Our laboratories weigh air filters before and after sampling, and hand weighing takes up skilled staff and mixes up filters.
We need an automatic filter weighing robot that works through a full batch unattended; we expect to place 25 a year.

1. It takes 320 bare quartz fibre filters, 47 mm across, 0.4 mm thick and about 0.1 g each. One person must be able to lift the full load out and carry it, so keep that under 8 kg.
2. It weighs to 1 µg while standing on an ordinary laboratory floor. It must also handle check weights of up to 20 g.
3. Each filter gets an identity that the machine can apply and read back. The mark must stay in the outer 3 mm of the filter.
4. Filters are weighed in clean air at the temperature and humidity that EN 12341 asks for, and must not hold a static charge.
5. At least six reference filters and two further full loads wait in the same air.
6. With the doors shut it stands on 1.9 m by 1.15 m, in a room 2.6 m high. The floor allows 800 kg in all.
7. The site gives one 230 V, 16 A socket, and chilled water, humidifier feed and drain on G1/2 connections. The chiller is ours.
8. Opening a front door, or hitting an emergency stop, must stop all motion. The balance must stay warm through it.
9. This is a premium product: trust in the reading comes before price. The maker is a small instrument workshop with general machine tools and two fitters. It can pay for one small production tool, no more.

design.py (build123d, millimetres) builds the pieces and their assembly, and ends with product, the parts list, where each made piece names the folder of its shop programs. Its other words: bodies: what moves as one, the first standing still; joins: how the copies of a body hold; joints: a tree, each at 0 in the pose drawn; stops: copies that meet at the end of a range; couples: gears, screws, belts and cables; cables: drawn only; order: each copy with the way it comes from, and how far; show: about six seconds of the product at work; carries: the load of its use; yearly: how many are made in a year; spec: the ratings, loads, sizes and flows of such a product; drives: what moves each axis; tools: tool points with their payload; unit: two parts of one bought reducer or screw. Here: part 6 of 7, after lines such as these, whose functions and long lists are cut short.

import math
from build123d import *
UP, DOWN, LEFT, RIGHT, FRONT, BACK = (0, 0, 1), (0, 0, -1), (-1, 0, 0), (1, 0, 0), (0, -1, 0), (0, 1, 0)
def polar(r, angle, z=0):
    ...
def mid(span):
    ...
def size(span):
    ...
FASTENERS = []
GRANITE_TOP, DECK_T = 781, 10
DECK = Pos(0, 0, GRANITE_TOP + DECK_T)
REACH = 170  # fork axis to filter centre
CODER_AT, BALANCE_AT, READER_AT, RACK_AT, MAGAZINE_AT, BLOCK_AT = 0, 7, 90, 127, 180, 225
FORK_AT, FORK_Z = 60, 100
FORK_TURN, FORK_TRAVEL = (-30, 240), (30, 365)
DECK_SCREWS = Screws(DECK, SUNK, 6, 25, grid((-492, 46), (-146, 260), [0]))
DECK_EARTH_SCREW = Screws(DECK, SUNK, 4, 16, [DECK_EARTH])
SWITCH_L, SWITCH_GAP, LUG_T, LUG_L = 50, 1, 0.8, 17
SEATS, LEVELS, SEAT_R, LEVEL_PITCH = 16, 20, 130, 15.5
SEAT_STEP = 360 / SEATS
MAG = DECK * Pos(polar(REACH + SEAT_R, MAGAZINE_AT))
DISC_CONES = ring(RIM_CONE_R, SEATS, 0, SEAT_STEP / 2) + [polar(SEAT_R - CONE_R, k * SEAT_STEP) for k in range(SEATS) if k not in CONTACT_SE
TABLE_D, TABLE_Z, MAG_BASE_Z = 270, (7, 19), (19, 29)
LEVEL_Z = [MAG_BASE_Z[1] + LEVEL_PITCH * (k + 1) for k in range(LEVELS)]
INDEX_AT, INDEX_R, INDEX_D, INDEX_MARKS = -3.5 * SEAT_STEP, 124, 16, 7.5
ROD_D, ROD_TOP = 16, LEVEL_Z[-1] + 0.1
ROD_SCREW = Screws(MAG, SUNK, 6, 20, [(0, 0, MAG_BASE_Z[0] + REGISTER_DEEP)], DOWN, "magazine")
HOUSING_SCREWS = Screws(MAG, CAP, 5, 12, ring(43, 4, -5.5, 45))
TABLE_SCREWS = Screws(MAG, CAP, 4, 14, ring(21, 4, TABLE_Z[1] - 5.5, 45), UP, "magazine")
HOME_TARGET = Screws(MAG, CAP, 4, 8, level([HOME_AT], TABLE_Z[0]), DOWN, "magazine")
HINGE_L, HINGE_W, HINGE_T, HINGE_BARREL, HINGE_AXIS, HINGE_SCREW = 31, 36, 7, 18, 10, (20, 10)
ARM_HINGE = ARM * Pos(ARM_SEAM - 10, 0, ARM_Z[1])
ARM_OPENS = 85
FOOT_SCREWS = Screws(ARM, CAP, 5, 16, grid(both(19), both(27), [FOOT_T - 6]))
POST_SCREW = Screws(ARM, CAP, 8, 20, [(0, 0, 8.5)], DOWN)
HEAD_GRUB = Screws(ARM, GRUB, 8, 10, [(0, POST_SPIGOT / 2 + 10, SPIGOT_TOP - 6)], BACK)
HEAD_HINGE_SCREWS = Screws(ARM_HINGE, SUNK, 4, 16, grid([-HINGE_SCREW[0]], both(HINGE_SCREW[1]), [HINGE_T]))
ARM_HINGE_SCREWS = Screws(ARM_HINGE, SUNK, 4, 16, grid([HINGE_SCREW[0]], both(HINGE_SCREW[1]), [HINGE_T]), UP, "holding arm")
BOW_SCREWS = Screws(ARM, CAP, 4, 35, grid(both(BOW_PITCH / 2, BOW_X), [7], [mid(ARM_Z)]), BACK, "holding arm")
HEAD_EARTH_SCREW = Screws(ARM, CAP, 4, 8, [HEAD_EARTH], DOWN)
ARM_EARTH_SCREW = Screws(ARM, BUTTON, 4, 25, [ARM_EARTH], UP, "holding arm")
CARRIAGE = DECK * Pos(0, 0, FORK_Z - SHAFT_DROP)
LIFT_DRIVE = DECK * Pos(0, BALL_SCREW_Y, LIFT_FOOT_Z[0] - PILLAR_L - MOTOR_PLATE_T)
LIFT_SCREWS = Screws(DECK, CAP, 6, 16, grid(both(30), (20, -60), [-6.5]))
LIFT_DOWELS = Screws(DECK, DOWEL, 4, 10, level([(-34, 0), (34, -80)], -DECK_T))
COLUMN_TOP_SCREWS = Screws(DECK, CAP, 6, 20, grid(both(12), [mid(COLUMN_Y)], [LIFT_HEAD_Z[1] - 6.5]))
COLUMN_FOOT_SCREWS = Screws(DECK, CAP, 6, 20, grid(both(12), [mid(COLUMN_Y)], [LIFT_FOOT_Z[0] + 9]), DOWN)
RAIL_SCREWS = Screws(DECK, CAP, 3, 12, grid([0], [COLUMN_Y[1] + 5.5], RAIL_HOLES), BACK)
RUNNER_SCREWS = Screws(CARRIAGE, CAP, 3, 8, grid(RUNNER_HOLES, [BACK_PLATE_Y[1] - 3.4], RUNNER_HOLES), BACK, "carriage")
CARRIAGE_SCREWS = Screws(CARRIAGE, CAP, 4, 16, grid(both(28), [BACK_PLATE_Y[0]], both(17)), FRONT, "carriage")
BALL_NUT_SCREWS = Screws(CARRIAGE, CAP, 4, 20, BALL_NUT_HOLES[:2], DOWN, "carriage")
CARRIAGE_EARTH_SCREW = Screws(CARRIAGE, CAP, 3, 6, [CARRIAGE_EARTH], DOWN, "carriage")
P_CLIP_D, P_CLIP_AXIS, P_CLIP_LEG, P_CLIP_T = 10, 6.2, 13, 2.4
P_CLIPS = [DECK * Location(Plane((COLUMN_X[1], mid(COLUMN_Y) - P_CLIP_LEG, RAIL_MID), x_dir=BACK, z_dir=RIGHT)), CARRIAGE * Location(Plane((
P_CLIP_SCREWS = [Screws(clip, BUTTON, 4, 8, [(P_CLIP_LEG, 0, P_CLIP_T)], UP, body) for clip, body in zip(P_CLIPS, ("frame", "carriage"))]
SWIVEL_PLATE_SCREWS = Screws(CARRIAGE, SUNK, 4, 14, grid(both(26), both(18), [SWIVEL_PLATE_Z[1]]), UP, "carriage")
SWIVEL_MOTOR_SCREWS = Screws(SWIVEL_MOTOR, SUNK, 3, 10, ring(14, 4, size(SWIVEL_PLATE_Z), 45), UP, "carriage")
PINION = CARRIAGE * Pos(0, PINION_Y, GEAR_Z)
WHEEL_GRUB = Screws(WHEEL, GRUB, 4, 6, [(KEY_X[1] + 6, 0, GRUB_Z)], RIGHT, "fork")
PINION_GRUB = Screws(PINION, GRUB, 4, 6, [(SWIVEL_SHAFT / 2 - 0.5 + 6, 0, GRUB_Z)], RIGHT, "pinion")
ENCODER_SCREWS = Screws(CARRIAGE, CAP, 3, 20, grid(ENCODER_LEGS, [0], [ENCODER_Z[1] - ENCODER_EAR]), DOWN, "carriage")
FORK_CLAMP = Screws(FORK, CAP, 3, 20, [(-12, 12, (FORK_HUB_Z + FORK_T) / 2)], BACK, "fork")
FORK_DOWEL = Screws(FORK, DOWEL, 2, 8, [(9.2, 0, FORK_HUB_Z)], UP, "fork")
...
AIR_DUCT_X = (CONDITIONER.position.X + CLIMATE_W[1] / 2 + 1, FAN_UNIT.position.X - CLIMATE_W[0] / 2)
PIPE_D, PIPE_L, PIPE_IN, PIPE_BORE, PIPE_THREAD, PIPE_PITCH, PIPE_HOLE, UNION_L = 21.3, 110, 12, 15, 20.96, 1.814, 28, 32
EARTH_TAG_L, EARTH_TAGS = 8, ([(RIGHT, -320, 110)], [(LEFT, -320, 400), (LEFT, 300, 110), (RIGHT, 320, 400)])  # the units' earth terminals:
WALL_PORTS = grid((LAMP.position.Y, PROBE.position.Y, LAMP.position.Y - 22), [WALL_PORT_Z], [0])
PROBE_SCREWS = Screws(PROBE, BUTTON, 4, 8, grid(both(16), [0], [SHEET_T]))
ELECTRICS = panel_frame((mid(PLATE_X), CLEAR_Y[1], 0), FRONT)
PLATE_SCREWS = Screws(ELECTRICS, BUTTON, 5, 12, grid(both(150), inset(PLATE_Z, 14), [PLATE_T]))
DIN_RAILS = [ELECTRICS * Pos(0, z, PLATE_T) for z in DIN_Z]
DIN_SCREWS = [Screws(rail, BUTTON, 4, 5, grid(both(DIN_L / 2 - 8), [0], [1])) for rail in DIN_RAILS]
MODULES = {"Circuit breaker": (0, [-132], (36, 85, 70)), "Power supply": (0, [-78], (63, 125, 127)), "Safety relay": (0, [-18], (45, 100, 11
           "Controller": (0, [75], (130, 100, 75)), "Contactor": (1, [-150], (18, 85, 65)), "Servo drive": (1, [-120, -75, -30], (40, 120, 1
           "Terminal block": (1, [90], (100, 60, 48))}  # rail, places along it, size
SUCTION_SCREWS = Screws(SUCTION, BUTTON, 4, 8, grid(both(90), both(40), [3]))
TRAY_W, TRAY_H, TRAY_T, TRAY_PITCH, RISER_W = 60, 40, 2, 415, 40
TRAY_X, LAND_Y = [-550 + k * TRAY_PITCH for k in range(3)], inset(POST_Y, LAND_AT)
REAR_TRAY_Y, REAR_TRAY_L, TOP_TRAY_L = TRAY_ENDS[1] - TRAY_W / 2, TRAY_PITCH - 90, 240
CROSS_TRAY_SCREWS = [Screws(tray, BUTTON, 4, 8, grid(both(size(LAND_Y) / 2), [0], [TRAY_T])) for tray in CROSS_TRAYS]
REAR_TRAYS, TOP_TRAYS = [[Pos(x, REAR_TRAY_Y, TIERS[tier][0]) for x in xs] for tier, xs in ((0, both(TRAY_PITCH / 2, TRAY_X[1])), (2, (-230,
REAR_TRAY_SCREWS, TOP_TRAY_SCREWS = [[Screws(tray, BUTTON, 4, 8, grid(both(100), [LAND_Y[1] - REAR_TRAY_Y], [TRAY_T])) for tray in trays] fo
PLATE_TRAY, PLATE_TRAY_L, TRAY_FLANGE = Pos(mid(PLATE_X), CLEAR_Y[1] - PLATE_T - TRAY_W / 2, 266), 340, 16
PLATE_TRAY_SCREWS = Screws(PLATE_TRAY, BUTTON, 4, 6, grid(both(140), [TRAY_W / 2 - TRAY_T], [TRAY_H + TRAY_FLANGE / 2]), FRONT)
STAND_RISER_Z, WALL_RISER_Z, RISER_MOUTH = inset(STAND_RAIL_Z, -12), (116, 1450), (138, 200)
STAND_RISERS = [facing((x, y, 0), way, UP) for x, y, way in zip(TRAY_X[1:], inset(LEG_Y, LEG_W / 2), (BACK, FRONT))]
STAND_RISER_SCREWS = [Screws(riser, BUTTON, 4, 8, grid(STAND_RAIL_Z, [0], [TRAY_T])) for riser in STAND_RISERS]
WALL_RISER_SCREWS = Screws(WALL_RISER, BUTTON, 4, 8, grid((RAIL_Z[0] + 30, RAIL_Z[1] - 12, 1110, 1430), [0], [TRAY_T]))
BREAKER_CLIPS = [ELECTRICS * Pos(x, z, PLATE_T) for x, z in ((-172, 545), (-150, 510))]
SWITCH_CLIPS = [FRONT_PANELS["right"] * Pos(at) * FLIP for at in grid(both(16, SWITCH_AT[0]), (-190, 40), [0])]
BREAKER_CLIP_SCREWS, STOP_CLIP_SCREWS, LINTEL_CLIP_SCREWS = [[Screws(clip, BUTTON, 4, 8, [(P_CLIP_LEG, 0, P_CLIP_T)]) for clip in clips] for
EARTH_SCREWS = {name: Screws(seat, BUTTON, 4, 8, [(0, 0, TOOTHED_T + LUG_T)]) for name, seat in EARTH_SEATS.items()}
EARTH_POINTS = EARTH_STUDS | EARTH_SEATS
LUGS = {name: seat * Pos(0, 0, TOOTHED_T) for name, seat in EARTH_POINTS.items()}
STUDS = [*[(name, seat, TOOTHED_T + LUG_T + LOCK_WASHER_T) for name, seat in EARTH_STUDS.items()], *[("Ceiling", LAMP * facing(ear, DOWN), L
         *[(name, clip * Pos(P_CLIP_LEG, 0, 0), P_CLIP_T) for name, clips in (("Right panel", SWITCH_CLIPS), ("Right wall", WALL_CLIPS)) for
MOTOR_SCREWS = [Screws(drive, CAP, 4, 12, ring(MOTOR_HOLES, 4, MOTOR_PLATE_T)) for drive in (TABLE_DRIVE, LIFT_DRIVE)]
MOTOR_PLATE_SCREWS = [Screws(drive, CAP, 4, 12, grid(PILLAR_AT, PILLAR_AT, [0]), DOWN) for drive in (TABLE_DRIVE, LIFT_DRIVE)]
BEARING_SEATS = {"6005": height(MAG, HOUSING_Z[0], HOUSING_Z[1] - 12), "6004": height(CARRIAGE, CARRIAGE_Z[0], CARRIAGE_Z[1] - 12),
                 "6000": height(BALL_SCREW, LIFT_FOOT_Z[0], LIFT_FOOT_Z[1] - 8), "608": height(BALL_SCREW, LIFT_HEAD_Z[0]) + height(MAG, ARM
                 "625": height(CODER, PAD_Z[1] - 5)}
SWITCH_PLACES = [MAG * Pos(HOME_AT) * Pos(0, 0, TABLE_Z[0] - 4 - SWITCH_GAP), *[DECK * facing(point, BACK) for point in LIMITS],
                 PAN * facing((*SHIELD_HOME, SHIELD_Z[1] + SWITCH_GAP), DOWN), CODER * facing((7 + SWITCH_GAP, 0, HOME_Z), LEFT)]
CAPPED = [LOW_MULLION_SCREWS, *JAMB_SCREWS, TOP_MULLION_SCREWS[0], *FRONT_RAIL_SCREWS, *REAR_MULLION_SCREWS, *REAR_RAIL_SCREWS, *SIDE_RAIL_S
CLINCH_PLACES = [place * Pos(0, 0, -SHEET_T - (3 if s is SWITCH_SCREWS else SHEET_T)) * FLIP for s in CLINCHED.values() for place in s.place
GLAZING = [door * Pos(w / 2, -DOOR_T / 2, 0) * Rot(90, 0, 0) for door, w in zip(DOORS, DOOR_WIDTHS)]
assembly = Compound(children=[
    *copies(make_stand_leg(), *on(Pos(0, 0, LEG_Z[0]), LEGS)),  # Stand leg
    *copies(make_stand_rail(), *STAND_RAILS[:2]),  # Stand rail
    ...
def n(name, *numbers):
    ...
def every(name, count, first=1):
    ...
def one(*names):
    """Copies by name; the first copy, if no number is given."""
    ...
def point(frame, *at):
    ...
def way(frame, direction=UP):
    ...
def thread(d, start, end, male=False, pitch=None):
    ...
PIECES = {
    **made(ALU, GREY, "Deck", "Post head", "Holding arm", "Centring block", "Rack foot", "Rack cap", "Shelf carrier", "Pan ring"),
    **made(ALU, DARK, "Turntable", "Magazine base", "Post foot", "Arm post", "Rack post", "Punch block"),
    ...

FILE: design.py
# Threads between made pieces
for name, threads in {
        "Magazine rod": [thread(8, ROD_TOP, ROD_TOP - 15)], "Magazine handle": [thread(8, ROD_TOP - 12, ROD_TOP - 2.5, True)],
        "Turntable": [thread(5, *[polar(INDEX_R, INDEX_AT, z) for z in TABLE_Z])], "Index cone": [thread(5, -9, -1.6, True)],
        "Centring block": [thread(4, p, (*p[:2], BLOCK_H - 9)) for p in BLOCK_SPIKES], "Centring cone": [thread(4, -7, -1.4, True)],
        "Reader ring": [thread(4, p, (*p[:2], READER_RING_Z[0])) for p in READER_SPIKES],
        "Bearing tab": [thread(4, p, (*p[:2], TAB_Z[0])) for p in CENTRE_PINS], "Centring pin": [thread(4, -7, -1.4, True)],
        "Hold-down rod": [thread(5, CROSSHEAD_Z[0], CROSSHEAD_Z[0] - 10)],
        "Punch yoke": [thread(5, *[(PUNCH_X, PLUNGER_Y, z) for z in (YOKE_TOP, RAM_Z[1])])], "Punch rod": [thread(5, YOKE_TOP - 9, YOKE_TOP - 1.6, True)]}.items():
    PIECES[name]["threads"] = threads


def rings(name, k=1):
    return n(f"Bearing {name} inner", k) + n(f"Bearing {name} outer", k)


def disc_set(k):
    """The cones, contacts and filters of one level."""
    return every("Locating cone", len(DISC_CONES), k * len(DISC_CONES) + 1), every("Contact", 3, 3 * k + 4), every("Filter", SEATS, k * SEATS + 1)


def shelf_cones(k):
    return every("Locating cone", 3, LEVELS * len(DISC_CONES) + 3 * k + 1)


FREE_STILES, DOOR_FITTINGS = ("Latch stile", "Meeting stile", "Handle stile"), ("Latch rose", "Meeting seal", "Bow handle-2")


def strikes(k):
    """The strikes of one door, and its switch's actuator."""
    return every("Strike plate", 2, 2 * k + 1) + n("Door transponder", k + 1) * (k < 2)


def door_set(k):
    """Rails, glazing and stiles of one door."""
    rails = every(("Door rail", "Opposite door rail")[k], 2) if k < 2 else one("Side door rail", "Side door top rail")
    glazed = n("Door glass", k + 1) + n("Door gasket", k + 1) if k < 2 else one("Side door glass", "Side door gasket")
    return rails, glazed, n("Hinge stile", k + 1) + one(FREE_STILES[k])


def plugs(s):
    return every("Hole plug", len(s.places), 1 + sum(len(t.places) for t in CAPPED[:CAPPED.index(s)]))


def clinch_nuts(name):
    names = list(CLINCHED)
    return every("Clinch nut", len(CLINCHED[name].places), 1 + sum(len(CLINCHED[other].places) for other in names[:names.index(name)]))


SHOW_INDEX = -3 * SEAT_STEP  # the magazine turns this far to bring the sample to the fork
PASSING_Z = 98  # at this height a filter clears every station
SAMPLE = disc_set(LEVELS - 1)[2][round(-SHOW_INDEX / SEAT_STEP)]
REFERENCES = every("Filter", REFERENCE_FILTERS, LEVELS * SEATS + 1) + one("Check weight")
BODIES = {
    "frame": [],
    "magazine": one("Table motor shaft", "Coupling", "Table spindle", "Spindle spacer", "Lock nut M25", "Turntable", "Index cone", "Magazine base", "Magazine rod", "Magazine handle", "Cross pin")
    + every("Bearing 6005 inner", 2) + every("Magazine disc", LEVELS) + every("Contact", 3) + [c for k in range(LEVELS) for group in disc_set(k) for c in group if c != SAMPLE],
    "sample": [SAMPLE],
    "carriage": one("Lift runner", "Carriage back", "Carriage block", "Ball nut", "Swivel plate", "Swivel motor", "Swivel encoder", "P-clip-2") + every("Bearing 6004 outer", 2),
    "lift screw": one("Ball screw", "Screw spacer", "Lock nut M10", "Coupling-2", "Lift motor shaft", "Bearing 608 inner") + every("Bearing 6000 inner", 2),
    "fork": one("Fork shaft", "Shaft spacer", "Lock nut M20", "Swivel encoder hub", "Wheel key", "Swivel wheel", "Fork arm", "Fork tines", "Ring terminal") + every("Bearing 6004 inner", 2),
    "pinion": one("Swivel pinion", "Swivel motor shaft"),
    "shield": one("Shield carrier", "Shield nut", "Ball bush", "Glass bell", "Ring terminal-2"),
    "shield screw": one("Shield screw"),
    "coder table": one("Coder motor shaft", "Coder spindle", "Coder table"),
    "centring": one("Bearing tab", "Tab bush", "Tab nut", "Ball bush-2") + every("Centring pin", 3),
    "centring screw": one("Tab screw"),
    "punch": one("Punch block", "Punch", "Punch yoke", "Punch rod", "Thin nut M5", "Punch plunger") + every("Punch bush", 4),
    "hold-down": one("Hold-down rod", "Crosshead", "Thin nut M5-2", "Hold-down plunger", "Bearing 625 inner"),
    "pad": one("Hold-down pad", "Bearing 625 outer"),
    "holding arm": one("Holding arm", "Arm hinge leaf", "Bow handle", "Nut M4-2", "Bearing 608 outer-2"),
    "live centre": one("Bearing 608 inner-2"),
    **{name: [c for group in door_set(k) for c in group] + one(DOOR_FITTINGS[k]) + strikes(k) + every("Door hinge leaf", 2, 2 * k + 1) for k, name in enumerate(DOOR_NAMES)},
    "latch": one("Latch lever", "Latch tongue"),
}
for s in FASTENERS:
    BODIES[s.body] += (s.copies + s.washers) * (s.body != "frame")


def joined(how, host, *guests):
    return [[guest, one(host)[0], how] for guest in one(*guests)]


JOINS = [
    # The stand is MIG welded
    *[j for k in range(4) for j in joined("weld", f"Stand leg-{k + 1}", f"Stand plate-{k + 1}", f"Damper plate-{k + 1}", *every(("Stand rail", "Rear stand rail")[k % 2], 2), *every("Stand cross rail", 2, 2 * (k // 2) + 1))],
    *[["Granite-1", damper, "rests"] for damper in every("Damper", 4)],
    *joined("press", "Table spindle", *every("Bearing 6005 inner", 2)),
    *joined("press", "Fork shaft", *every("Bearing 6004 inner", 2)),
    *joined("press", "Ball screw", *every("Bearing 6000 inner", 2), "Bearing 608 inner"),
    *joined("press", "Lift head", "Guide bush"), *joined("press", "Holding arm", "Bearing 608 outer-2"),
    *joined("press", "Bearing tab", "Tab bush", "Ball bush-2"), *joined("press", "Lift head", *LIFT_DOWELS.copies), *joined("press", "Fork shaft", "Wheel key", *FORK_DOWEL.copies),
    *joined("press", "Rack foot", *RACK_DOWEL.copies), *joined("press", "Rack post", *RACK_PIN.copies), *joined("rests", "Weighing cell", "Pan stem"),
    *joined("press", "Hold-down pad", "Bearing 625 outer"), *joined("press", "Hold-down rod", "Bearing 625 inner"),
    *joined("clamp", "Coupling", "Table spindle", "Table motor shaft"), *joined("clamp", "Coupling-2", "Ball screw", "Lift motor shaft"),
    *joined("clamp", "Fork shaft", "Fork arm", "Swivel encoder hub"), *joined("rests", "Turntable", "Magazine base"), *joined("press", "Magazine handle", "Cross pin"),
    *joined("glue", "Magazine base", *every("Contact", 3)),  # silver-filled epoxy in bare holes, which conducts
    *[j for k in range(LEVELS) for how, group in zip(("stake", "solder", "rests"), disc_set(k)) for j in joined(how, f"Magazine disc-{k + 1}", *group) if SAMPLE not in j],
    *[[f"Contact-{k + 4}", f"Contact-{k + 1}", "rests"] for k in range(3 * LEVELS)],
    *[j for k in range(SHELVES) for j in joined("stake", f"Reference shelf-{k + 1}", *shelf_cones(k))],
    *[[paper, f"Reference shelf-{k + 1}", "rests"] for k, paper in enumerate(REFERENCES)],
    *joined("press", "Side plate", "Cable bush"), *joined("press", "Shield carrier", "Ball bush"), *joined("glue", "Shield carrier", "Glass bell"),
    *joined("press", "Coder upright", *TAB_STOPS.copies), *joined("press", "Die", "Die button", *every("Guide pin", 2), *STRIPPER_DOWELS.copies),
    *joined("press", "Punch block", "Punch", *every("Punch bush", 4)),
    *[j for name in CLINCHED for j in joined("press", name, *clinch_nuts(name))], *[j for k, (name, _, _) in enumerate(STUDS) for j in joined("press", name, f"Clinch stud-{k + 1}")],
    *joined("glue", "Ceiling", "Outlet gasket", "Return gasket"), *joined("clamp", "Air duct", "Fan filter unit", "Air conditioner"),
    *joined("glue", "Sill rail", "Door seal", "Slab seal"), *joined("glue", "Side sill rail", "Side door seal"), *joined("glue", "Meeting stile", "Meeting seal"), *joined("press", "Granite", "Duct plug"),
    # The toothed collets of push-in fittings hold stem and tubes
    *joined("press", "Stem elbow", "Banjo fitting", "Front tube"), *joined("press", "Union elbow", "Front tube", "Side tube"), *joined("snap", "Tube clip", "Side tube"),
    *[j for name, (rail, xs, _) in MODULES.items() for j in joined("clamp", f"DIN rail-{rail + 1}", *every(name, len(xs)))],
    *[j for s, hosts in zip(CAPPED, (["Bottom rail"], ["Sill rail"], ["Lintel rail"], ["Lintel rail"], ["Corner post"], ["Corner post-2"], ["Rear sill rail"], ["Rear lintel rail"],
                                     ["Hinge post"], ["Corner post-3"], ["Corner post", "Corner post-2"], ["Hinge post", "Corner post-3"]))
      for k, plug in enumerate(plugs(s)) for j in joined("snap", hosts[k * len(hosts) // len(s.places)], plug)],
]


def joint(name, kind, parent, body, frame, axis=UP, span=None, **more):
    return {"name": name, "type": kind, "on": parent, "moves": body, "at": point(frame), "axis": way(frame, axis), **({"range": list(span)} if span else {}), **more}


LIFT_RANGE, SWIVEL_RANGE = [z - FORK_Z for z in FORK_TRAVEL], [a - FORK_AT for a in FORK_TURN]
DOOR_RANGES = [(-angle, DOOR_OPENS - angle) for angle in DOOR_ANGLES]
JOINTS = [
    joint("turntable", "hinge", "frame", "magazine", MAG),
    joint("sample", "turn-slide", "magazine", "sample", MAG * Rot(0, 0, -SHOW_INDEX) * Pos(REACH + SEAT_R, 0, 0), loose=True,
          range={"slide": [READER_SEAT - LEVEL_Z[-1], 260], "turn": [CODER_AT - MAGAZINE_AT, 0]},
          after={"turntable": SHOW_INDEX, "swivel": -30, "sample.slide": PASSING_Z - LEVEL_Z[-1], "sample.turn": FORK_AT - MAGAZINE_AT}),
    joint("lift", "slide", "frame", "carriage", CARRIAGE, span=LIFT_RANGE),
    joint("lift screw", "hinge", "frame", "lift screw", LIFT_DRIVE),
    joint("swivel", "hinge", "carriage", "fork", CARRIAGE, span=SWIVEL_RANGE),
    joint("pinion", "hinge", "carriage", "pinion", PINION),
    joint("shield", "slide", "frame", "shield", SHIELD_NUT, span=(-SHIELD_STROKE, 0)),
    joint("shield screw", "hinge", "frame", "shield screw", SHIELD_NUT),
    joint("coder table", "hinge", "frame", "coder table", STEPPER),
    joint("centring", "slide", "frame", "centring", CODER * Pos(*TAB_ROD, TAB_Z[0]), span=TAB_TRAVEL),
    joint("centring screw", "hinge", "frame", "centring screw", TAB_MOTOR),
    joint("punch", "slide", "frame", "punch", PUNCH_COIL, span=(-PUNCH_STROKE, 0)),
    joint("hold-down", "slide", "frame", "hold-down", HOLD_COIL, span=(-HOLD_TRAVEL, 0)),
    joint("pad", "hinge", "hold-down", "pad", BEARING_SEATS["625"][0]),
    joint("holding arm", "hinge", "frame", "holding arm", ARM_HINGE * Pos(0, 0, HINGE_AXIS), FRONT, (0, ARM_OPENS), holds_by=one("Arm hinge", "Arm hinge leaf")),
    joint("live centre", "hinge", "holding arm", "live centre", BEARING_SEATS["608"][1]),
    *[joint(name, "hinge", "frame", name, DOORS_SHUT[k] * Pos(-1, -DOOR_T - HINGE_AXIS, 0), DOWN, DOOR_RANGES[k], holds_by=n("Door hinge", 2 * k + 1) + n("Door hinge leaf", 2 * k + 1))
      for k, name in enumerate(DOOR_NAMES)],
    joint("latch", "hinge", "left door", "latch", LATCH, holds_by=one("Latch rose", "Latch lever")),
]
STOPS = [("lift", LIFT_RANGE[0], "Carriage back", "Buffer"), ("lift", LIFT_RANGE[1], "Carriage back", "Buffer-2"),
         ("shield", -SHIELD_STROKE, "Glass bell", "Pan ring"), ("shield", 0, "Shield nut", "Shield motor"),
         *[("centring", at, "Bearing tab", pin) for at, pin in zip(TAB_TRAVEL, TAB_STOPS.copies)],
         *[("punch", at, "Punch plunger", "Punch solenoid") for at in (-PUNCH_STROKE, 0)],
         ("hold-down", -HOLD_TRAVEL, "Hold-down pad", "Coder table"), ("hold-down", 0, "Hold-down plunger", "Hold-down solenoid"),
         ("holding arm", 0, "Holding arm", "Post head"), ("holding arm", ARM_OPENS, "Arm hinge leaf", "Arm hinge"),
         *[(name, DOOR_RANGES[k][1], f"Door hinge leaf-{2 * k + 1}", f"Door hinge-{2 * k + 1}") for k, name in enumerate(DOOR_NAMES)],
         *[(name, DOOR_RANGES[k][0], FREE_STILES[k], "Sill rail" if k < 2 else "Corner post") for k, name in enumerate(DOOR_NAMES)]]


# ---------------------------------------------------------------- order of assembly
def put(names, direction=UP, travel=60, **more):
    return [{"put": one(*[names] if isinstance(names, str) else names), "from": list(direction), "travel": travel, **more}]


def start(*names):
    return [{"put": one(*names)}]


def group(name, *steps):
    return [{"group": name, "steps": [step for some in steps for step in some]}]


def drive_in(*sets, more=2, **words):
    return [step for s in sets for names in (s.washers, s.copies) if names for step in put(names, way(s.places[0]), s.length + more, **words)]


def bring(name, *moves):
    """In by several straight moves, listed from its place outward."""
    return [{"put": one(name), "path": [list(move) for move in moves]}]


def through_bar(*sets, level=None):
    """Frame screws go in through the profile, and plugs close their holes; those of the posts go in level by level."""
    chosen = lambda names: [name for k, name in enumerate(names) if level in (None, k % len(PORT_Z) // len(PORTS))]
    return [step for s in sets for names, travel in ((s.washers, BAR), (s.copies, s.length + BAR), (plugs(s) if s in CAPPED else [], 8)) if names for step in put(chosen(names), way(s.places[0]), travel)]


def fasten(level):
    return through_bar(*FRONT_RAIL_SCREWS, *REAR_RAIL_SCREWS, *SIDE_RAIL_SCREWS, level=level)


def lower(level, *names):
    """Down between the posts, one after the other."""
    return [step for name in names for step in put(name, UP, CAB_H - RAIL_Z[level] + BAR)]


def motor_drive(k, motor):
    return (put(f"Coupling-{k + 1}", DOWN, 30) + put(every("Motor pillar", 4, 4 * k + 1), DOWN, 12)
            + group(motor, start(motor, f"{motor} shaft"), put(f"Motor plate-{k + 1}", UP, 30), drive_in(MOTOR_SCREWS[k])) + put(f"@{motor}", DOWN, 30) + drive_in(MOTOR_PLATE_SCREWS[k]))


def door(k):
    (rails, glazed, stiles), frame, name = door_set(k), DOORS[k], DOOR_NAMES[k]
    out, inside = way(frame, FRONT), way(frame, BACK)
    fittings = (put(["Latch rose", "Latch lever"], out, 45) + drive_in(ROSE_SCREWS) + put("Latch tongue", inside, 10) + drive_in(TONGUE_SCREW),
                put("Meeting seal", inside, 10), put("Bow handle-2", out, 10) + drive_in(DOOR_BOW_SCREWS, more=DOOR_T))
    return group(name, start(*glazed), put(rails[0], way(frame, DOWN), 20), put(rails[1], way(frame, UP), 20), put(stiles[0], way(frame, LEFT), 20), put(stiles[1], way(frame, RIGHT), 20),
                 drive_in(*STILE_SCREWS[k], more=STILE_W), put(strikes(k), inside, 10), drive_in(*STRIKE_SCREWS[2 * k:2 * k + 2], *ACTUATOR_SCREWS[k:k + 1]), fittings[k])

def hang(k):
    hinges = [n("Door hinge", h) + n("Door hinge leaf", h) for h in (2 * k + 1, 2 * k + 2)]
    out = way(DOORS_SHUT[k], FRONT)
    fit_hinges = [step for pair in hinges for step in put(pair, out, 20)] + drive_in(JAMB_HINGE_SCREWS[k])
    if DOOR_ANGLES[k]:
        return fit_hinges + door(k) + put(f"@{DOOR_NAMES[k]}", way(DOORS[k], RIGHT), 60) + drive_in(DOOR_HINGE_SCREWS[k])
    return door(k) + put(f"@{DOOR_NAMES[k]}", out, 20) + fit_hinges + drive_in(DOOR_HINGE_SCREWS[k])


def screw_on(name, s):
    return put(name, way(s.places[0]), 10) + drive_in(s)


def screw_all(name, sets, first=1):
    return [step for k, s in enumerate(sets) for step in screw_on(f"{name}-{first + k}", s)]


def trunking(name, k, s):
    return screw_on(f"{name}-{k}", s) + put(f"{name} lid-{k}", way(s.frame), 10)


def earth(name):
    """The washers, lug and nut or screw of one earth point."""
    k, out = list(EARTH_POINTS).index(name) + 1, way(EARTH_POINTS[name])
    steps = put(f"Toothed washer-{k}", out, 15) + put(f"Earth lug-{k}", out, 15)
    return steps + (drive_in(EARTH_SCREWS[name]) if name in EARTH_SCREWS else put(f"Lock washer-{k}", out, 15) + put(f"Nut M4-{k + 2}", out, 15))


def sheet(name, *fittings):
    """A sheet gets its clinch studs, its earth lug, its fittings, and the nuts that hold these."""
    studs = [(k + 1, way(seat)) for k, (host, seat, _) in enumerate(STUDS) if host == name]
    steps = [start(name), *[put(f"Clinch stud-{k}", -Vector(out), 15) for k, out in studs], earth(name) if studs else [], *fittings, *[put(f"Nut M4-{k + 2}", out, 15) for k, out in studs[1:]]]
    return [step for some in steps for step in some]


def fit_panel(name, frame, level, *fittings):
    """It gets its clinch nuts, studs and fittings before it slides down its grooves."""
    nuts = put(clinch_nuts(name), way(frame, DOWN), 5) if name in CLINCHED else []
    return group(name.lower(), sheet(name, nuts, *fittings)) + lower(level, f"@{name.lower()}")


def fit_cover(name, s):
    return group(name.lower(), sheet(name)) + put(f"@{name.lower()}", way(s.places[0]), 15) + drive_in(s)


def service_door(k, leaf):
    """Its cam hooks behind the panel."""
    return (group(f"service door {k + 1}", sheet(leaf), put(f"Service handle-{k + 1}", FRONT, 10), drive_in(LOCK_SCREWS[k]),
                  put(f"Cam lock-{k + 1}", FRONT, 12), put(f"Cam lock nut-{k + 1}", BACK, 10), put(f"Cam lock tongue-{k + 1}", BACK, 10))
            + bring(f"@service door {k + 1}", way(CAM_LOCKS[k], (-10, 0, 0)), (0, -30, 0)) + drive_in(LEAF_SCREWS[k]))


def feet(*numbers):
    return [step for k in numbers for step in group(f"foot {k}", start(f"Levelling foot-{k}"), put(f"Foot nut-{k}", UP, 35)) + put(f"@foot {k}", DOWN, 30)]


def end_plates(*plates):
    return [step for k in plates for step in put(f"End plate-{k + 1}", way(END_PLATES[k]), 15) + drive_in(END_PLATE_SCREWS[k])]


STAND = group("stand", start("Stand leg"), put(every("Stand cross rail", 2), BACK), put("Stand leg-2", BACK), put(every("Stand rail", 2) + every("Rear stand rail", 2), RIGHT),
              put("Stand leg-3", RIGHT), put(every("Stand cross rail", 2, 3), RIGHT, 70), put("Stand leg-4", RIGHT, 70),
              put(every("Stand plate", 4), DOWN), put(every("Damper plate", 4)), feet(1, 2, 3, 4), put(every("Damper", 4), UP, 40), earth("Stand"),
              *[trunking("Stand trunking", k + 1, s) for k, s in enumerate(STAND_RISER_SCREWS)])
# Each bearing is pressed on by its inner ring, while its outer ring slips into the housing
TABLE_UNIT = group("table drive", start("Table housing"), group("spindle", start("Table spindle"), put(rings("6005", 2), DOWN, 95), put("Spindle spacer", DOWN, 85)), put("@spindle", UP, 100),
                   put(rings("6005"), DOWN, 45), put("Lock nut M25", DOWN, 35), put("Earth brush", RIGHT, 30), motor_drive(0, "Table motor"))
CARRIAGE_UNIT = group("carriage", start("Carriage block"), group("shaft", start("Fork shaft"), drive_in(FORK_DOWEL), put("Wheel key", RIGHT, 10), put(rings("6004", 2), DOWN, 85), put("Shaft spacer", DOWN, 75)),
                      put("@shaft", UP, 85), put(rings("6004"), DOWN, 45), put("Lock nut M20", DOWN, 35), put("Swivel plate", UP, 430), drive_in(SWIVEL_PLATE_SCREWS),
                      put(["Swivel motor", "Swivel motor shaft"], DOWN, 90), drive_in(SWIVEL_MOTOR_SCREWS), put(["Swivel encoder", "Swivel encoder hub"], DOWN, 35), drive_in(ENCODER_SCREWS),
                      put("Swivel wheel", UP, 430), drive_in(WHEEL_GRUB), put("Swivel pinion", UP, 25), drive_in(PINION_GRUB),
                      put("P-clip-2", RIGHT, 10), drive_in(P_CLIP_SCREWS[1], CARRIAGE_EARTH_SCREW),
                      put(["Ball screw", "Ball nut"], DOWN, 400), drive_in(BALL_NUT_SCREWS), put(rings("608"), UP, 12))  # the screw's lower end is still free to stand on the anvil
LIFT_UNIT = group("lift", start("Lift column"), put(["Lift rail", "Lift runner"], BACK, 20), drive_in(RAIL_SCREWS, more=6, aside={"Lift runner-1": [0, 0, 318]}),
                  put(n("Inductive switch", 2, 3), FRONT, 25), put(n("Switch nut", 2, 3), FRONT, 30), put("P-clip", RIGHT, 10), drive_in(P_CLIP_SCREWS[0]),
                  put("Carriage back", BACK, 10), drive_in(RUNNER_SCREWS, more=5), CARRIAGE_UNIT, put("@carriage", BACK, 30), drive_in(CARRIAGE_SCREWS),
                  put(rings("6000", 2), DOWN, 55), put("Screw spacer", DOWN, 45), group("lift foot", start("Lift foot"), put("Buffer", UP, 12)), put("@lift foot", DOWN, 65), put(rings("6000"), DOWN, 45),
                  drive_in(COLUMN_FOOT_SCREWS, more=10), put("Lock nut M10", DOWN, 35), motor_drive(1, "Lift motor"),
                  group("lift head", start("Lift head"), put("Guide bush", DOWN, 20), drive_in(LIFT_DOWELS), put("Buffer-2", DOWN, 12)), put("@lift head", UP, 140), drive_in(COLUMN_TOP_SCREWS, more=8))
DECK_UNIT = group("deck", start("Deck"), TABLE_UNIT, put("@table drive", DOWN, 40), drive_in(HOUSING_SCREWS, more=8), put("Inductive switch", DOWN, 15), put("Switch nut", DOWN, 42), LIFT_UNIT, put("@lift", DOWN, 120),
                  drive_in(LIFT_SCREWS, more=8), drive_in(DECK_EARTH_SCREW), put("Nut M4", DOWN, 10))
STATIONS = [
    group("turntable", start("Turntable"), drive_in(HOME_TARGET), put("Index cone", UP, 12)), put("@turntable", UP, 25), drive_in(TABLE_SCREWS, more=8),
    group("block", start("Centring block"), put(every("Centring cone", 3), UP, 10)), put("@block", UP, 10), drive_in(BLOCK_SCREWS, more=8),
    group("rack", start("Rack foot"), drive_in(RACK_DOWEL), put("Rack post", UP, 10), drive_in(RACK_POST_SCREW, RACK_PIN),
          *[put(f"Shelf carrier-{k + 1}", UP, 190) + group(f"shelf {k + 1}", start(f"Reference shelf-{k + 1}"), put(shelf_cones(k), UP, 8)) + put(f"@shelf {k + 1}", UP, 190)
            + (put(REFERENCES[k], UP, 10) if k < len(REFERENCES) else []) + put(f"Rack spacer-{k + 1}", UP, 190) for k in range(SHELVES)],
          group("rack cap", start("Rack cap"), put("Key rod", DOWN, 10)), put("@rack cap", UP, 190), drive_in(RACK_CAP_SCREW), put("Rack cover", way(RACK, LEFT), 90), drive_in(COVER_SCREWS)),
    put("@rack", UP, 20), drive_in(RACK_FOOT_SCREWS, more=6),
    group("reader", start("Reader stage"), put(every("Ring spacer", 4), UP, 10), put("Reader ring", UP, 10), drive_in(RING_SCREWS), put(every("Centring cone", 5, 4), UP, 10),
          put(every("Stage standoff", 3), DOWN, 10), drive_in(STAGE_SCREWS),
          group("camera", start("Camera", "Camera sleeve"), put(every("Reader pillar", 2), DOWN, 10), drive_in(CAMERA_SCREWS, more=60), put("Camera plug", UP, 15)),
          put("@camera", UP, 10), drive_in(READER_PILLAR_SCREWS), put("Reader base", DOWN, 10), drive_in(STAGE_LOW_SCREWS),
          put("Cable mast", UP, 10), drive_in(MAST_SCREWS), put("Mast plate", UP, 10), drive_in(MAST_TOP_SCREWS)),
    put("@reader", UP, 20), drive_in(READER_SCREWS),
    group("fork", start("Fork arm"), put("Fork tines", DOWN, 15), drive_in(TINE_SCREWS), put("Ring terminal", UP, 5), drive_in(FORK_EARTH_SCREW)), put("@fork", UP, 20), drive_in(FORK_CLAMP),
    put("Balance plate", UP, 20), drive_in(BALANCE_PLATE_SCREWS), put("Weighing cell", UP, 10), drive_in(CELL_SCREWS), put("Pan ring", UP, 15), drive_in(PAN_RING_SCREWS),
    group("pan", start("Pan stem"), put("Weighing pan", UP, 10), drive_in(PAN_SCREW)), put("@pan", UP, 15), put("Ioniser", UP, 10), drive_in(IONISER_SCREWS), put(every("Bridge cheek", 2), UP, 10), drive_in(CHEEK_SCREWS),
    group("bridge", start("Bridge top"), put(["Shield motor", "Shield screw", "Shield nut"], DOWN, 10), drive_in(SHIELD_MOTOR_SCREWS, more=4), put("Shield rod", DOWN, 10), drive_in(SHIELD_ROD_SCREW),
          put("Inductive switch-4", UP, 55), put("Switch nut-4", DOWN, 45), put("Ring terminal-3", DOWN, 5), drive_in(BRIDGE_EARTH),
          group("shield", start("Shield carrier"), put("Ball bush", UP, 15), put("Ring terminal-2", UP, 5), drive_in(SHIELD_EARTH), put("Glass bell", UP, 50)), put("@shield", DOWN, 70), drive_in(SHIELD_NUT_SCREWS)),
    put("@bridge", UP, 120), drive_in(BRIDGE_SCREWS, more=6),
]
# The bearing is pressed onto the bare rod; the pad follows while a split ring backs the outer ring, so the balls take neither force
PAD_UNIT = group("pad", start("Hold-down rod"), put(rings("625"), DOWN, 8), put("Hold-down pad", DOWN, 8))
# Both motors are tightened last, with the tab on its rod and a gauge disc between spindle and centring pins
CODER_UNIT = group(
    "coder", start("Coder base"), put("Shield rod-2", UP, 10), drive_in(TAB_ROD_SCREW),
    put(["Coder motor", "Coder motor shaft"], UP, 10), put("Coder spindle", UP, 20), drive_in(TURNER_GRUB), put(["Tab motor", "Tab screw", "Tab nut"], UP, 10),
    group("tab", start("Bearing tab"), put("Tab bush", UP, 10), put("Ball bush-2", UP, 28), put(every("Centring pin", 3), UP, 10)), put("@tab", UP, 50), drive_in(TAB_NUT_SCREWS),
    drive_in(STEPPER_SCREWS, TAB_MOTOR_SCREWS, more=4),
    group("upright", start("Coder upright"), drive_in(TAB_STOPS)), put("@upright", RIGHT, 15), drive_in(UPRIGHT_SCREWS),
    put("Inductive switch-5", RIGHT, 45), put("Switch nut-5", RIGHT, 12), put(["Sensor amplifier", "Amplifier cradle"], RIGHT, 10), drive_in(SOCKET_SCREW), put(every("Fibre saddle", 3), RIGHT, 10), drive_in(SADDLE_SCREWS),
    put("Coder table", UP, 10), drive_in(CODER_TABLE_SCREW, more=14),
    group("support", start("Die support"), put("Chute", BACK, 10), drive_in(CHUTE_SCREWS), put("Die", UP, 10), put(["Die button", *every("Guide pin", 2)], UP, 15), drive_in(STRIPPER_DOWELS), put("Stripper", UP, 10), drive_in(DIE_SCREWS),
          group("punch", start("Punch block"), put(n("Punch bush", 3, 4), DOWN, 22), put(n("Punch bush", 1, 2), DOWN, 10), put("Punch", DOWN, 15), put("Punch yoke", UP, 10), drive_in(YOKE_SCREWS), put("Punch rod", UP, 12)), put("@punch", UP, 40)),
    put("@support", FRONT, 60), drive_in(SUPPORT_SCREWS), put("Guard tab", UP, 10), drive_in(GUARD_SCREWS),
    group("head", start("Head plate"), put(["Nozzle", "Filter sensor"], DOWN, 8), put("Hose elbow", FRONT, 8), put(every("Hexagon pillar", 2), UP, 10), drive_in(PILLAR_LOW_SCREWS),
          put("Rod guide", DOWN, 10), drive_in(ROD_GUIDE_SCREWS), PAD_UNIT, put("@pad", DOWN, 35), put("Crosshead", UP, 30), put("Guide screw", UP, 35)),
    put("@head", UP, 50), drive_in(HEAD_PLATE_SCREWS),
    group("punch solenoid", start("Punch solenoid", "Punch plunger"), put("Thin nut M5", DOWN, 15)), put("@punch solenoid", UP, 15),
    group("hold-down solenoid", start("Hold-down solenoid", "Hold-down plunger"), put("Thin nut M5-2", DOWN, 22)), put("@hold-down solenoid", UP, 20),
    group("shelf", start("Shelf plate"), put("Side plate", UP, 10), drive_in(SIDE_PLATE_SCREWS), put("Cable bush", RIGHT, 10), put("Air pump", UP, 10), drive_in(PUMP_SCREWS)), put("@shelf", UP, 10), drive_in(SHELF_PLATE_SCREWS),
    put("Top plate", UP, 25), drive_in(TOP_PLATE_SCREWS, PILLAR_TOP_SCREWS, PUNCH_COIL_SCREWS, HOLD_COIL_SCREWS),
    put("Tube clip", UP, 10), drive_in(CLIP_SCREW, more=14),
    group("suction line", start("Stem elbow"), put("Banjo fitting", UP, 20), put("Front tube", RIGHT, 20), put("Union elbow", RIGHT, 20)), put("@suction line", FRONT, 15), put("Side tube", BACK, 60),
    put(every("Box standoff", 4), RIGHT, 10), group("box", start("Box base"), drive_in(SCREEN_SCREWS), put(every("Nut M3", 2), RIGHT, 8), put(every("Grommet", 3), DOWN, 8), put(every("Grommet", 2, 4), UP, 8)), put("@box", RIGHT, 10),
    put(every("Board standoff", 4), RIGHT, 10), put("Coder board", RIGHT, 35), put(every("Cover standoff", 4), RIGHT, 10), put("Box cover", RIGHT, 50), drive_in(BOX_SCREWS))
MAGAZINE_UNIT = group(
    "magazine", start("Magazine base"), put(every("Contact", 3), UP, 10), put("Magazine rod", UP, 10), drive_in(ROD_SCREW, more=5),
    *[group(f"level {k + 1}", start(f"Magazine disc-{k + 1}"), put(disc_set(k)[1], UP, 10), put(disc_set(k)[0], UP, 8), put(disc_set(k)[2], UP, 10))
      + put(f"@level {k + 1}", UP, ROD_TOP - LEVEL_Z[k] + 20) for k in range(LEVELS)],
    put("Magazine handle", UP, 15), put("Cross pin", FRONT, 45))
ARM_UNIT = [
    group("post", start("Post foot"), put("Arm post", UP, 10), drive_in(POST_SCREW, more=10)), put("@post", UP, 10), drive_in(FOOT_SCREWS, more=8),
    group("arm", start("Post head"), drive_in(HEAD_EARTH_SCREW), put(["Arm hinge", "Arm hinge leaf"], UP, 10), drive_in(HEAD_HINGE_SCREWS), put("Holding arm", DOWN, 25), drive_in(ARM_HINGE_SCREWS, ARM_EARTH_SCREW),
          put("Nut M4-2", DOWN, 8), put(rings("608", 2), DOWN, 12), put("Bow handle", FRONT, 10), drive_in(BOW_SCREWS, more=14)),
    put("@arm", UP, 25), drive_in(HEAD_GRUB)]
# The cabinet grows tier by tier: every upright sheet slides down two grooves and stands in a third before a rail comes down on it
LOW_TIER = [
    group("rear base", start("Rear bottom rail"), put("Hinge post", LEFT, 20), put("Corner post-3", RIGHT, 20), through_bar(*REAR_RAIL_SCREWS, level=0), end_plates(6, 7), feet(7, 8)),
    put("@rear base", BACK, 300), put(n("Side rail", 1, 3), FRONT, 20), through_bar(SIDE_RAIL_SCREWS[1], level=0),
    group("front base", start("Bottom rail"), put(every("Low mullion", 2), UP, 10), through_bar(LOW_MULLION_SCREWS), drive_in(MULLION_SPIGOTS), screw_all("Small P-clip", STOP_CLIP_SCREWS),
          put("Corner post", LEFT, 20), put("Corner post-2", RIGHT, 20), through_bar(*FRONT_RAIL_SCREWS, level=0), end_plates(4, 5), feet(5, 6)),
    put("@front base", FRONT, 300), through_bar(SIDE_RAIL_SCREWS[0], level=0),
    put(every("Cross tray", 3), FRONT, size(CAB_Y)), drive_in(*CROSS_TRAY_SCREWS), screw_all("Rear tray", REAR_TRAY_SCREWS),
    group("electrics", start("Electrics plate"), earth("Plate"), screw_all("P-clip", BREAKER_CLIP_SCREWS, 3), screw_on("Plate tray", PLATE_TRAY_SCREWS), put(every("DIN rail", 2), FRONT, 10), drive_in(*DIN_SCREWS, more=8),
          *[put(copy, way(ELECTRICS, RIGHT), DIN_L) for name, (_, xs, _) in MODULES.items() for copy in every(name, len(xs))], put("Suction unit", FRONT, 10), drive_in(SUCTION_SCREWS)),
    put("@electrics", FRONT, 100), put(PLATE_SCREWS.copies[::2], FRONT, 15), earth("Frame"),
    fit_panel("Left panel", FRONT_PANELS["left"], 0, put("Left transom", FRONT, 10), drive_in(TRANSOM_SCREWS["left"])),
    fit_panel("Middle panel", FRONT_PANELS["middle"], 0, put(["Middle transom", "Stop collar"], FRONT, 10), drive_in(TRANSOM_SCREWS["middle"]), put("Stop button", FRONT, 70), put("Panel nut M22", BACK, 50)),
    fit_panel("Right panel", FRONT_PANELS["right"], 0, put("Main switch", FRONT, 55), drive_in(SWITCH_SCREWS), put(every("P-clip", 4, 5), BACK, 15)),
    fit_panel("Rear panel", REAR_PANELS[0], 0, put(["Cable gland", "Data socket"], BACK, 35), put(["Gland nut", "Panel nut M22-2"], FRONT, 35)),
    fit_panel("Side frame", COVER_FRAMES[2], 0), fit_panel("Side panel-2", SIDE_PANELS[2], 0),
    group("sills", sheet("Side floor"), put("Sill rail", FRONT, 20), put("Rear sill rail", BACK, 20), put("Side sill rail", LEFT, 20),
          put("Edge bearer", DOWN), drive_in(*EDGE_BEARER_SCREWS), put(every("Cross bearer", 2), DOWN), drive_in(*CROSS_BEARER_SCREWS),
          put(every("Jamb", 2) + ["Left rear mullion", "Right rear mullion", "Middle rear mullion"], UP, 10), through_bar(JAMB_SCREWS[0], REAR_MULLION_SCREWS[0])),
    lower(1, "@sills", "Side rail-4"), fasten(1), *[bring(screw, (0, -200, 0), (0, 0, -300)) for screw in PLATE_SCREWS.copies[1::2]]]
CHAMBER_TIER = [
    trunking("Wall trunking", 1, WALL_RISER_SCREWS),  # its cables are laid before the sheets shut it in
    fit_panel("Narrow frame", COVER_FRAMES[1], 1), lower(1, "Narrow panel", "Rear left panel", "Rear right panel"), fit_panel("Chamber side panel", RIGHT_PANEL, 1),
    group("slotted wall", start("Slotted wall"), put(every("Stiffener", 2), LEFT, 10), drive_in(STIFFENER_SCREWS, STIFFENER_MID_SCREW)),
    group("right wall", sheet("Right wall", put(every("P-clip", 3, 9), RIGHT, 15)), put(every("Grommet", 3, 6), LEFT, 8)), lower(1, "@slotted wall", "@right wall"),
    put("Slab seal", UP, 30), put(["Left liner", "Right liner"], FRONT, 10), drive_in(*LINER_SCREWS),
    group("lintels", sheet("Ceiling", put("Lamp", DOWN, 15)), put(["Outlet gasket", "Return gasket"], UP, 10), put(n("Cable gland", 2, 3), UP, 15), put(n("Gland nut", 2, 3), DOWN, 12),
          put("Lintel rail", FRONT, 20), put("Rear lintel rail", BACK, 20), put("Side lintel rail", LEFT, 20), put("Side rail-5", RIGHT, 20),
          put("Climate probe", DOWN, 15), drive_in(PROBE_SCREWS), screw_all("Small P-clip", LINTEL_CLIP_SCREWS, 3)),
    lower(2, "@lintels"), fasten(2), through_bar(JAMB_SCREWS[1], REAR_MULLION_SCREWS[1]), put("Top mullion", UP, 10), through_bar(TOP_MULLION_SCREWS[0]),
    put(every("Switch spacer", 2), DOWN, 10), put(every("Door switch", 2), DOWN, 10), drive_in(*DOOR_SWITCH_SCREWS),
    *[screw_on(name, s) for name, s in zip(every("Magnetic catch", 4) + every("Side door catch", 2), CATCH_SCREWS)], put("Door seal", FRONT, 15), put("Side door seal", LEFT, 15)]
TOP_TIER = [
    put("Fan filter unit", UP, 780), put("Air duct", LEFT, 30), bring("Air conditioner", (-AIR_SPIGOT - 2, 0, 0), (0, 0, 780)),
    put(every("Shim", len(SHIMS)), UP, 50), drive_in(*CLIMATE_SCREWS[0], *CLIMATE_SCREWS[1]), *[bring(screw, (0, 0, -150), (100, 0, 0)) for s in CEILING_SCREWS for screw in s.copies],
    screw_all("Top tray", TOP_TRAY_SCREWS), fit_panel("Top left frame", COVER_FRAMES[0], 2), fit_panel("Top right panel", FRONT_PANELS["top right"], 2),
    fit_panel("Top rear panel", REAR_PANELS[1], 2, put(every("Pipe grommet", 4), BACK, 8)), fit_panel("Side panel", SIDE_PANELS[1], 2), fit_panel("Side panel-3", SIDE_PANELS[3], 2),
    put(every("Water pipe", 4), BACK, PIPE_L), put(every("Hose union", 4), BACK, 20),
    lower(3, "Top rail", "Rear top rail", "Side rail-2", "Side rail-6"), fasten(3), through_bar(TOP_MULLION_SCREWS[1]), end_plates(0, 1, 2, 3), fit_cover("Roof", ROOF_SCREWS)]
CABINET = [
    *LOW_TIER, *CHAMBER_TIER, *TOP_TIER, *[service_door(k, leaf) for k, leaf in enumerate(LEAF_NAMES)],
    *[fit_cover(f"{name} cover", s) for name, s in zip(COVER_NAMES, PANEL_COVER_SCREWS)], fit_cover("Hatch cover", HATCH_SCREWS),
    *[hang(k) for k in range(3)]]

ORDER = [step for steps in (STAND, start("@stand"), put("Granite", UP, 50), put("Duct plug", UP, 35), DECK_UNIT, put("@deck", UP, 680), drive_in(DECK_SCREWS), *STATIONS, CODER_UNIT, put("@coder", UP, 20), drive_in(CODER_SCREWS),
                            MAGAZINE_UNIT, put("@magazine", UP, 20), *ARM_UNIT, *CABINET) for step in steps]


# ---------------------------------------------------------------- cables
def via(frame, at, direction, body="frame"):
    return [body, point(frame, *at), way(frame, direction)]


def cable(d, finish, *stations):
    return {"d": d, "finish": finish, "through": list(stations)}


def terminal(name, side, k=0, across=0, out=30, leaves=True):
    """A terminal on top of a module (side 1) or under it (side -1); the wire leaves it or runs into it."""
    rail, xs, (_, h, _) = MODULES[name]
    return via(DIN_RAILS[rail], (xs[k] + across, side * h / 2, out), (0, side if leaves else -side, 0))


def link(source, sink, finish="blue rubber", d=3, out=30):
    """A wire between two modules, each (name, side, copy, place across it)."""
    return cable(d, finish, terminal(*source, out=out), terminal(*sink, out=out, leaves=False))


def bends(d, corners):
    """The stations of a cable that runs straight from corner to corner, and round each on three diameters' radius."""
    if not corners:
        return []
    ways = [(b - a).normalized() for a, b in zip(corners, corners[1:])]
    stations = [(corners[0], ways[0])]
    for a, b, c, before, after in zip(corners, corners[1:], corners[2:], ways, ways[1:]):
        cut = min(3.2 * d * max(math.tan(math.radians(before.get_angle(after)) / 2), 0.4), 0.48 * (b - a).length, 0.48 * (c - b).length)
        stations += [(b - before * cut, before), (b + after * cut, after)]
    return [via(FLOOR, *station) for station in (*stations, (corners[-1], ways[-1]))]


def laid(d, finish, *route):
    """A cable along a route of corners, of runs that add corners after the last one, and of stations."""
    stations, corners = [], []
    for part in route:
        if isinstance(part, list):
            stations, corners = [*stations, *bends(d, corners), part], []
        else:
            corners += map(Vector, part(d, corners[-1]) if callable(part) else [part])
    return cable(d, finish, *stations, *bends(d, corners))


def spot(frame, *at):
    return (frame * Pos(*at)).position


def leave(station, straight=25):
    return Vector(station[1]), Vector(station[1]) + Vector(station[2]) * straight


def enter(station, straight=25):
    return leave(station, -straight)[::-1]


def lanes(width):
    """Hands out places in a tray, side by side and layer on layer: across it, and over its underside."""
    taken, room = [], width - 16

    def lane(d):
        layer, across = divmod(sum(taken) + d / 2, room)
        taken.append(d)
        return across - room / 2, TRAY_T + 7 + 8 * layer
    return lane


MAIN_LANES, RISER_LANES, CROSS_LANES = lanes(TRAY_W), lanes(RISER_W), [lanes(TRAY_W) for _ in TRAY_X]


def go(**to):
    """A run straight on to a new x, y or z."""
    return lambda d, p: [[to.get(axis, value) for axis, value in zip("xyz", p)]]


def plate_tray(d, p):
    return [spot(PLATE_TRAY, p.X - mid(PLATE_X), *MAIN_LANES(d))]


def trunk(d, p):
    """Along the plate's tray, and from its end down into the trays on the rear rail."""
    start, = plate_tray(d, p)
    drop = REAR_TRAYS[0].position - PLATE_TRAY.position
    return [start, (PLATE_X[1] + 8, start.Y, start.Z), (TRAY_X[0] + 12, start.Y + drop.Y, start.Z + drop.Z + 45), (TRAY_X[0] + 60, start.Y + drop.Y, start.Z + drop.Z)]


def cross_tray(k):
    """Over its wall into a tray across the base."""
    def run(d, p):
        across, high = CROSS_LANES[k](d)
        x, over = TRAY_X[k] + across, TIERS[0][0] + TRAY_H + 4 + d
        turn = [(x - 110, p.Y, p.Z), (x, p.Y, over)] if p.Z < over else [(x, p.Y, p.Z)]
        return [*turn, (x, p.Y - 90, TIERS[0][0] + high)]
    return run


def stand_riser(k):
    """From the tray under it up the stand's front or rear trunking."""
    def run(d, p):
        y = spot(STAND_RISERS[k], 0, 0, p.Z - TIERS[0][0]).Y
        return [(p.X, y, p.Z), (p.X, y, STAND_RISER_Z[1] + (40, 12)[k])]
    return cross_tray(k + 1), run


def wall_riser(d, p):
    """Along the rear rail, through the mouth of the wall's trunking, and up."""
    across, high = RISER_LANES(d)
    x, y = BEHIND_WALL + across, CLEAR_Y[1] - high
    return [(TRAY_X[2] + 50, p.Y, p.Z), (WALL_X[1] - 25, y, p.Z), (x, y, p.Z), (x, y, WALL_RISER_Z[1] + 30)]


def clipped(clips, direction, axis=P_CLIP_AXIS, straight=35):
    """Straight through a row of clips."""
    return spot(clips[0], 0, 0, axis) - Vector(direction) * straight, spot(clips[-1], 0, 0, axis) + Vector(direction) * straight


def duct(lane):
    """The way on up the stand and through the granite, behind the bridge."""
    x, y, _ = Vector(*GRANITE_DUCT, 0) + DUCT_LANES.get(lane, (0, 0, 0))
    return [trunk, *stand_riser(1), (x, y, GRANITE_TOP - GRANITE_T - 12), (x, y, GRANITE_TOP + 5)]


def feed(k):
    return leave(terminal("Terminal block", -1, across=6 * k - 45))


def switch_lead(k):
    return via(SWITCH_PLACES[k], (0, 0, -SWITCH_L), UP)


def lug(name):
    return via(LUGS[name], (-LUG_L, 0, 2), RIGHT)


def from_lug(name):
    return enter(lug(name))[::-1]


def strap(fixed, cover):
    """It hangs in a loop, so that the cover can be taken off and set aside."""
    (a, _), (b, _), inward = enter(lug(fixed)), enter(lug(cover)), Vector(way(LUGS[fixed])) * 25
    low = min(a.Z, b.Z) - 50 - (120 if abs(a.Z - b.Z) < 100 else 0)
    return laid(3, EARTH, *from_lug(fixed), Vector(a.X, a.Y, low) + inward, Vector(b.X, b.Y, low) + inward, *enter(lug(cover)))


def earth_tag(unit, k):
    side, y, z = EARTH_TAGS[unit][k]
    return leave(via(CLIMATE_UNITS[unit], (side[0] * (CLIMATE_W[unit] / 2 + EARTH_TAG_L), y, z), side))


def loop(lane):
    """Down through the column's clip, round a hanging loop and up through the carriage's clip; both cables lie in one spiral wrap."""
    return [spot(DECK, -40, -122 + lane, -139), via(P_CLIPS[0], (0, 8, P_CLIP_AXIS + lane), FRONT), via(P_CLIPS[0], (0, -8, P_CLIP_AXIS + lane), FRONT),
            via(DECK, (38 + lane, -103, -425), DOWN), via(DECK, (40 + lane, -44, -485), BACK),
            via(P_CLIPS[1], (0, 8, P_CLIP_AXIS + lane), FRONT, "carriage"), via(P_CLIPS[1], (0, -8, P_CLIP_AXIS + lane), FRONT, "carriage")]


def drop(name, across, out=45):
    """From under a module of the upper rail, down in front of the terminal block."""
    x = max(MODULES[name][1][0] + across, 36)
    return *leave(terminal(name, -1, across=across, out=out)), spot(ELECTRICS, x, 490, out + 25), spot(ELECTRICS, x, 380, 70), spot(ELECTRICS, x, 335, 34)


def port(k):
    """A port or an output of the controller."""
    return drop("Controller", 7 * k + 4)


def sense(k):
    return drop("Controller", 8 * k - 20)


def to_main_switch(k):
    low, high = clipped(SWITCH_CLIPS[2 * k:2 * k + 2], UP)
    return cross_tray(2), go(y=-300 + 10 * k), go(x=low.X, y=low.Y), high, *enter(via(MAIN_SWITCH, (12 * k - 6, -19, -25), (0, 1, 0)), 40)


def from_breaker(k):
    """Down through a clip, and over the lower rail's end."""
    clip = BREAKER_CLIPS[k]
    return *clipped([clip], DOWN, straight=22), (clip.position.X, CLEAR_Y[1] - 24, DIN_Z[1] + 25), go(z=DIN_Z[1] - 50), trunk


def wall_port(k):
    """In through a grommet of the right wall."""
    y, z, _ = WALL_PORTS[k]
    return (BEHIND_WALL + 5, y, z), (WALL_X[1] - 30, y, z)


def to_conditioner(k):
    """Up behind the right wall, through a gland in the ceiling and along the trays on the rear lintel."""
    (x, y, _), lane, z = CEILING_GLANDS[k], REAR_TRAY_Y + 10 - 20 * k, TIERS[2][0] + TRAY_T + 5
    return (wall_riser, (x, y, CEILING_Z - 35), (x, y, z + 65), (x - 70, lane, z + 65), (x - 130, lane, z), go(x=AIR_DUCT_X[1] - 25), go(y=y - 60),
            go(x=CONDITIONER.position.X + CLIMATE_W[1] / 2))


def motor_socket(frame, d, length, body="frame"):
    return via(frame, (d / 2 + 4, 0, 7 - length), LEFT, body)


def box_port(k, z, lane):
    """From the board's row of sockets, past its posts and out through a grommet of the coder's box."""
    x, y, _ = Vector(BOX_PORTS[k]) + Vector(polar(2.4, 120 * lane))
    out = UP if z == BOX_Z[1] else DOWN
    socket, port = Vector(BOX_X[0] + 21, min(y, BOX_POSTS[-1][0] - 9), z - out[2] * 21), Vector(x, y, z + out[2] * 3)
    return [via(CODER, socket, (port - socket - Vector(out) * 12).normalized()), via(CODER, port, out)]


def into_box(k, z, lane):
    return [[body, at, [-v for v in direction]] for body, at, direction in reversed(box_port(k, z, lane))]


LEAD, EARTH, MAINS = "black rubber", "#b9c926 rubber", "dark grey rubber"
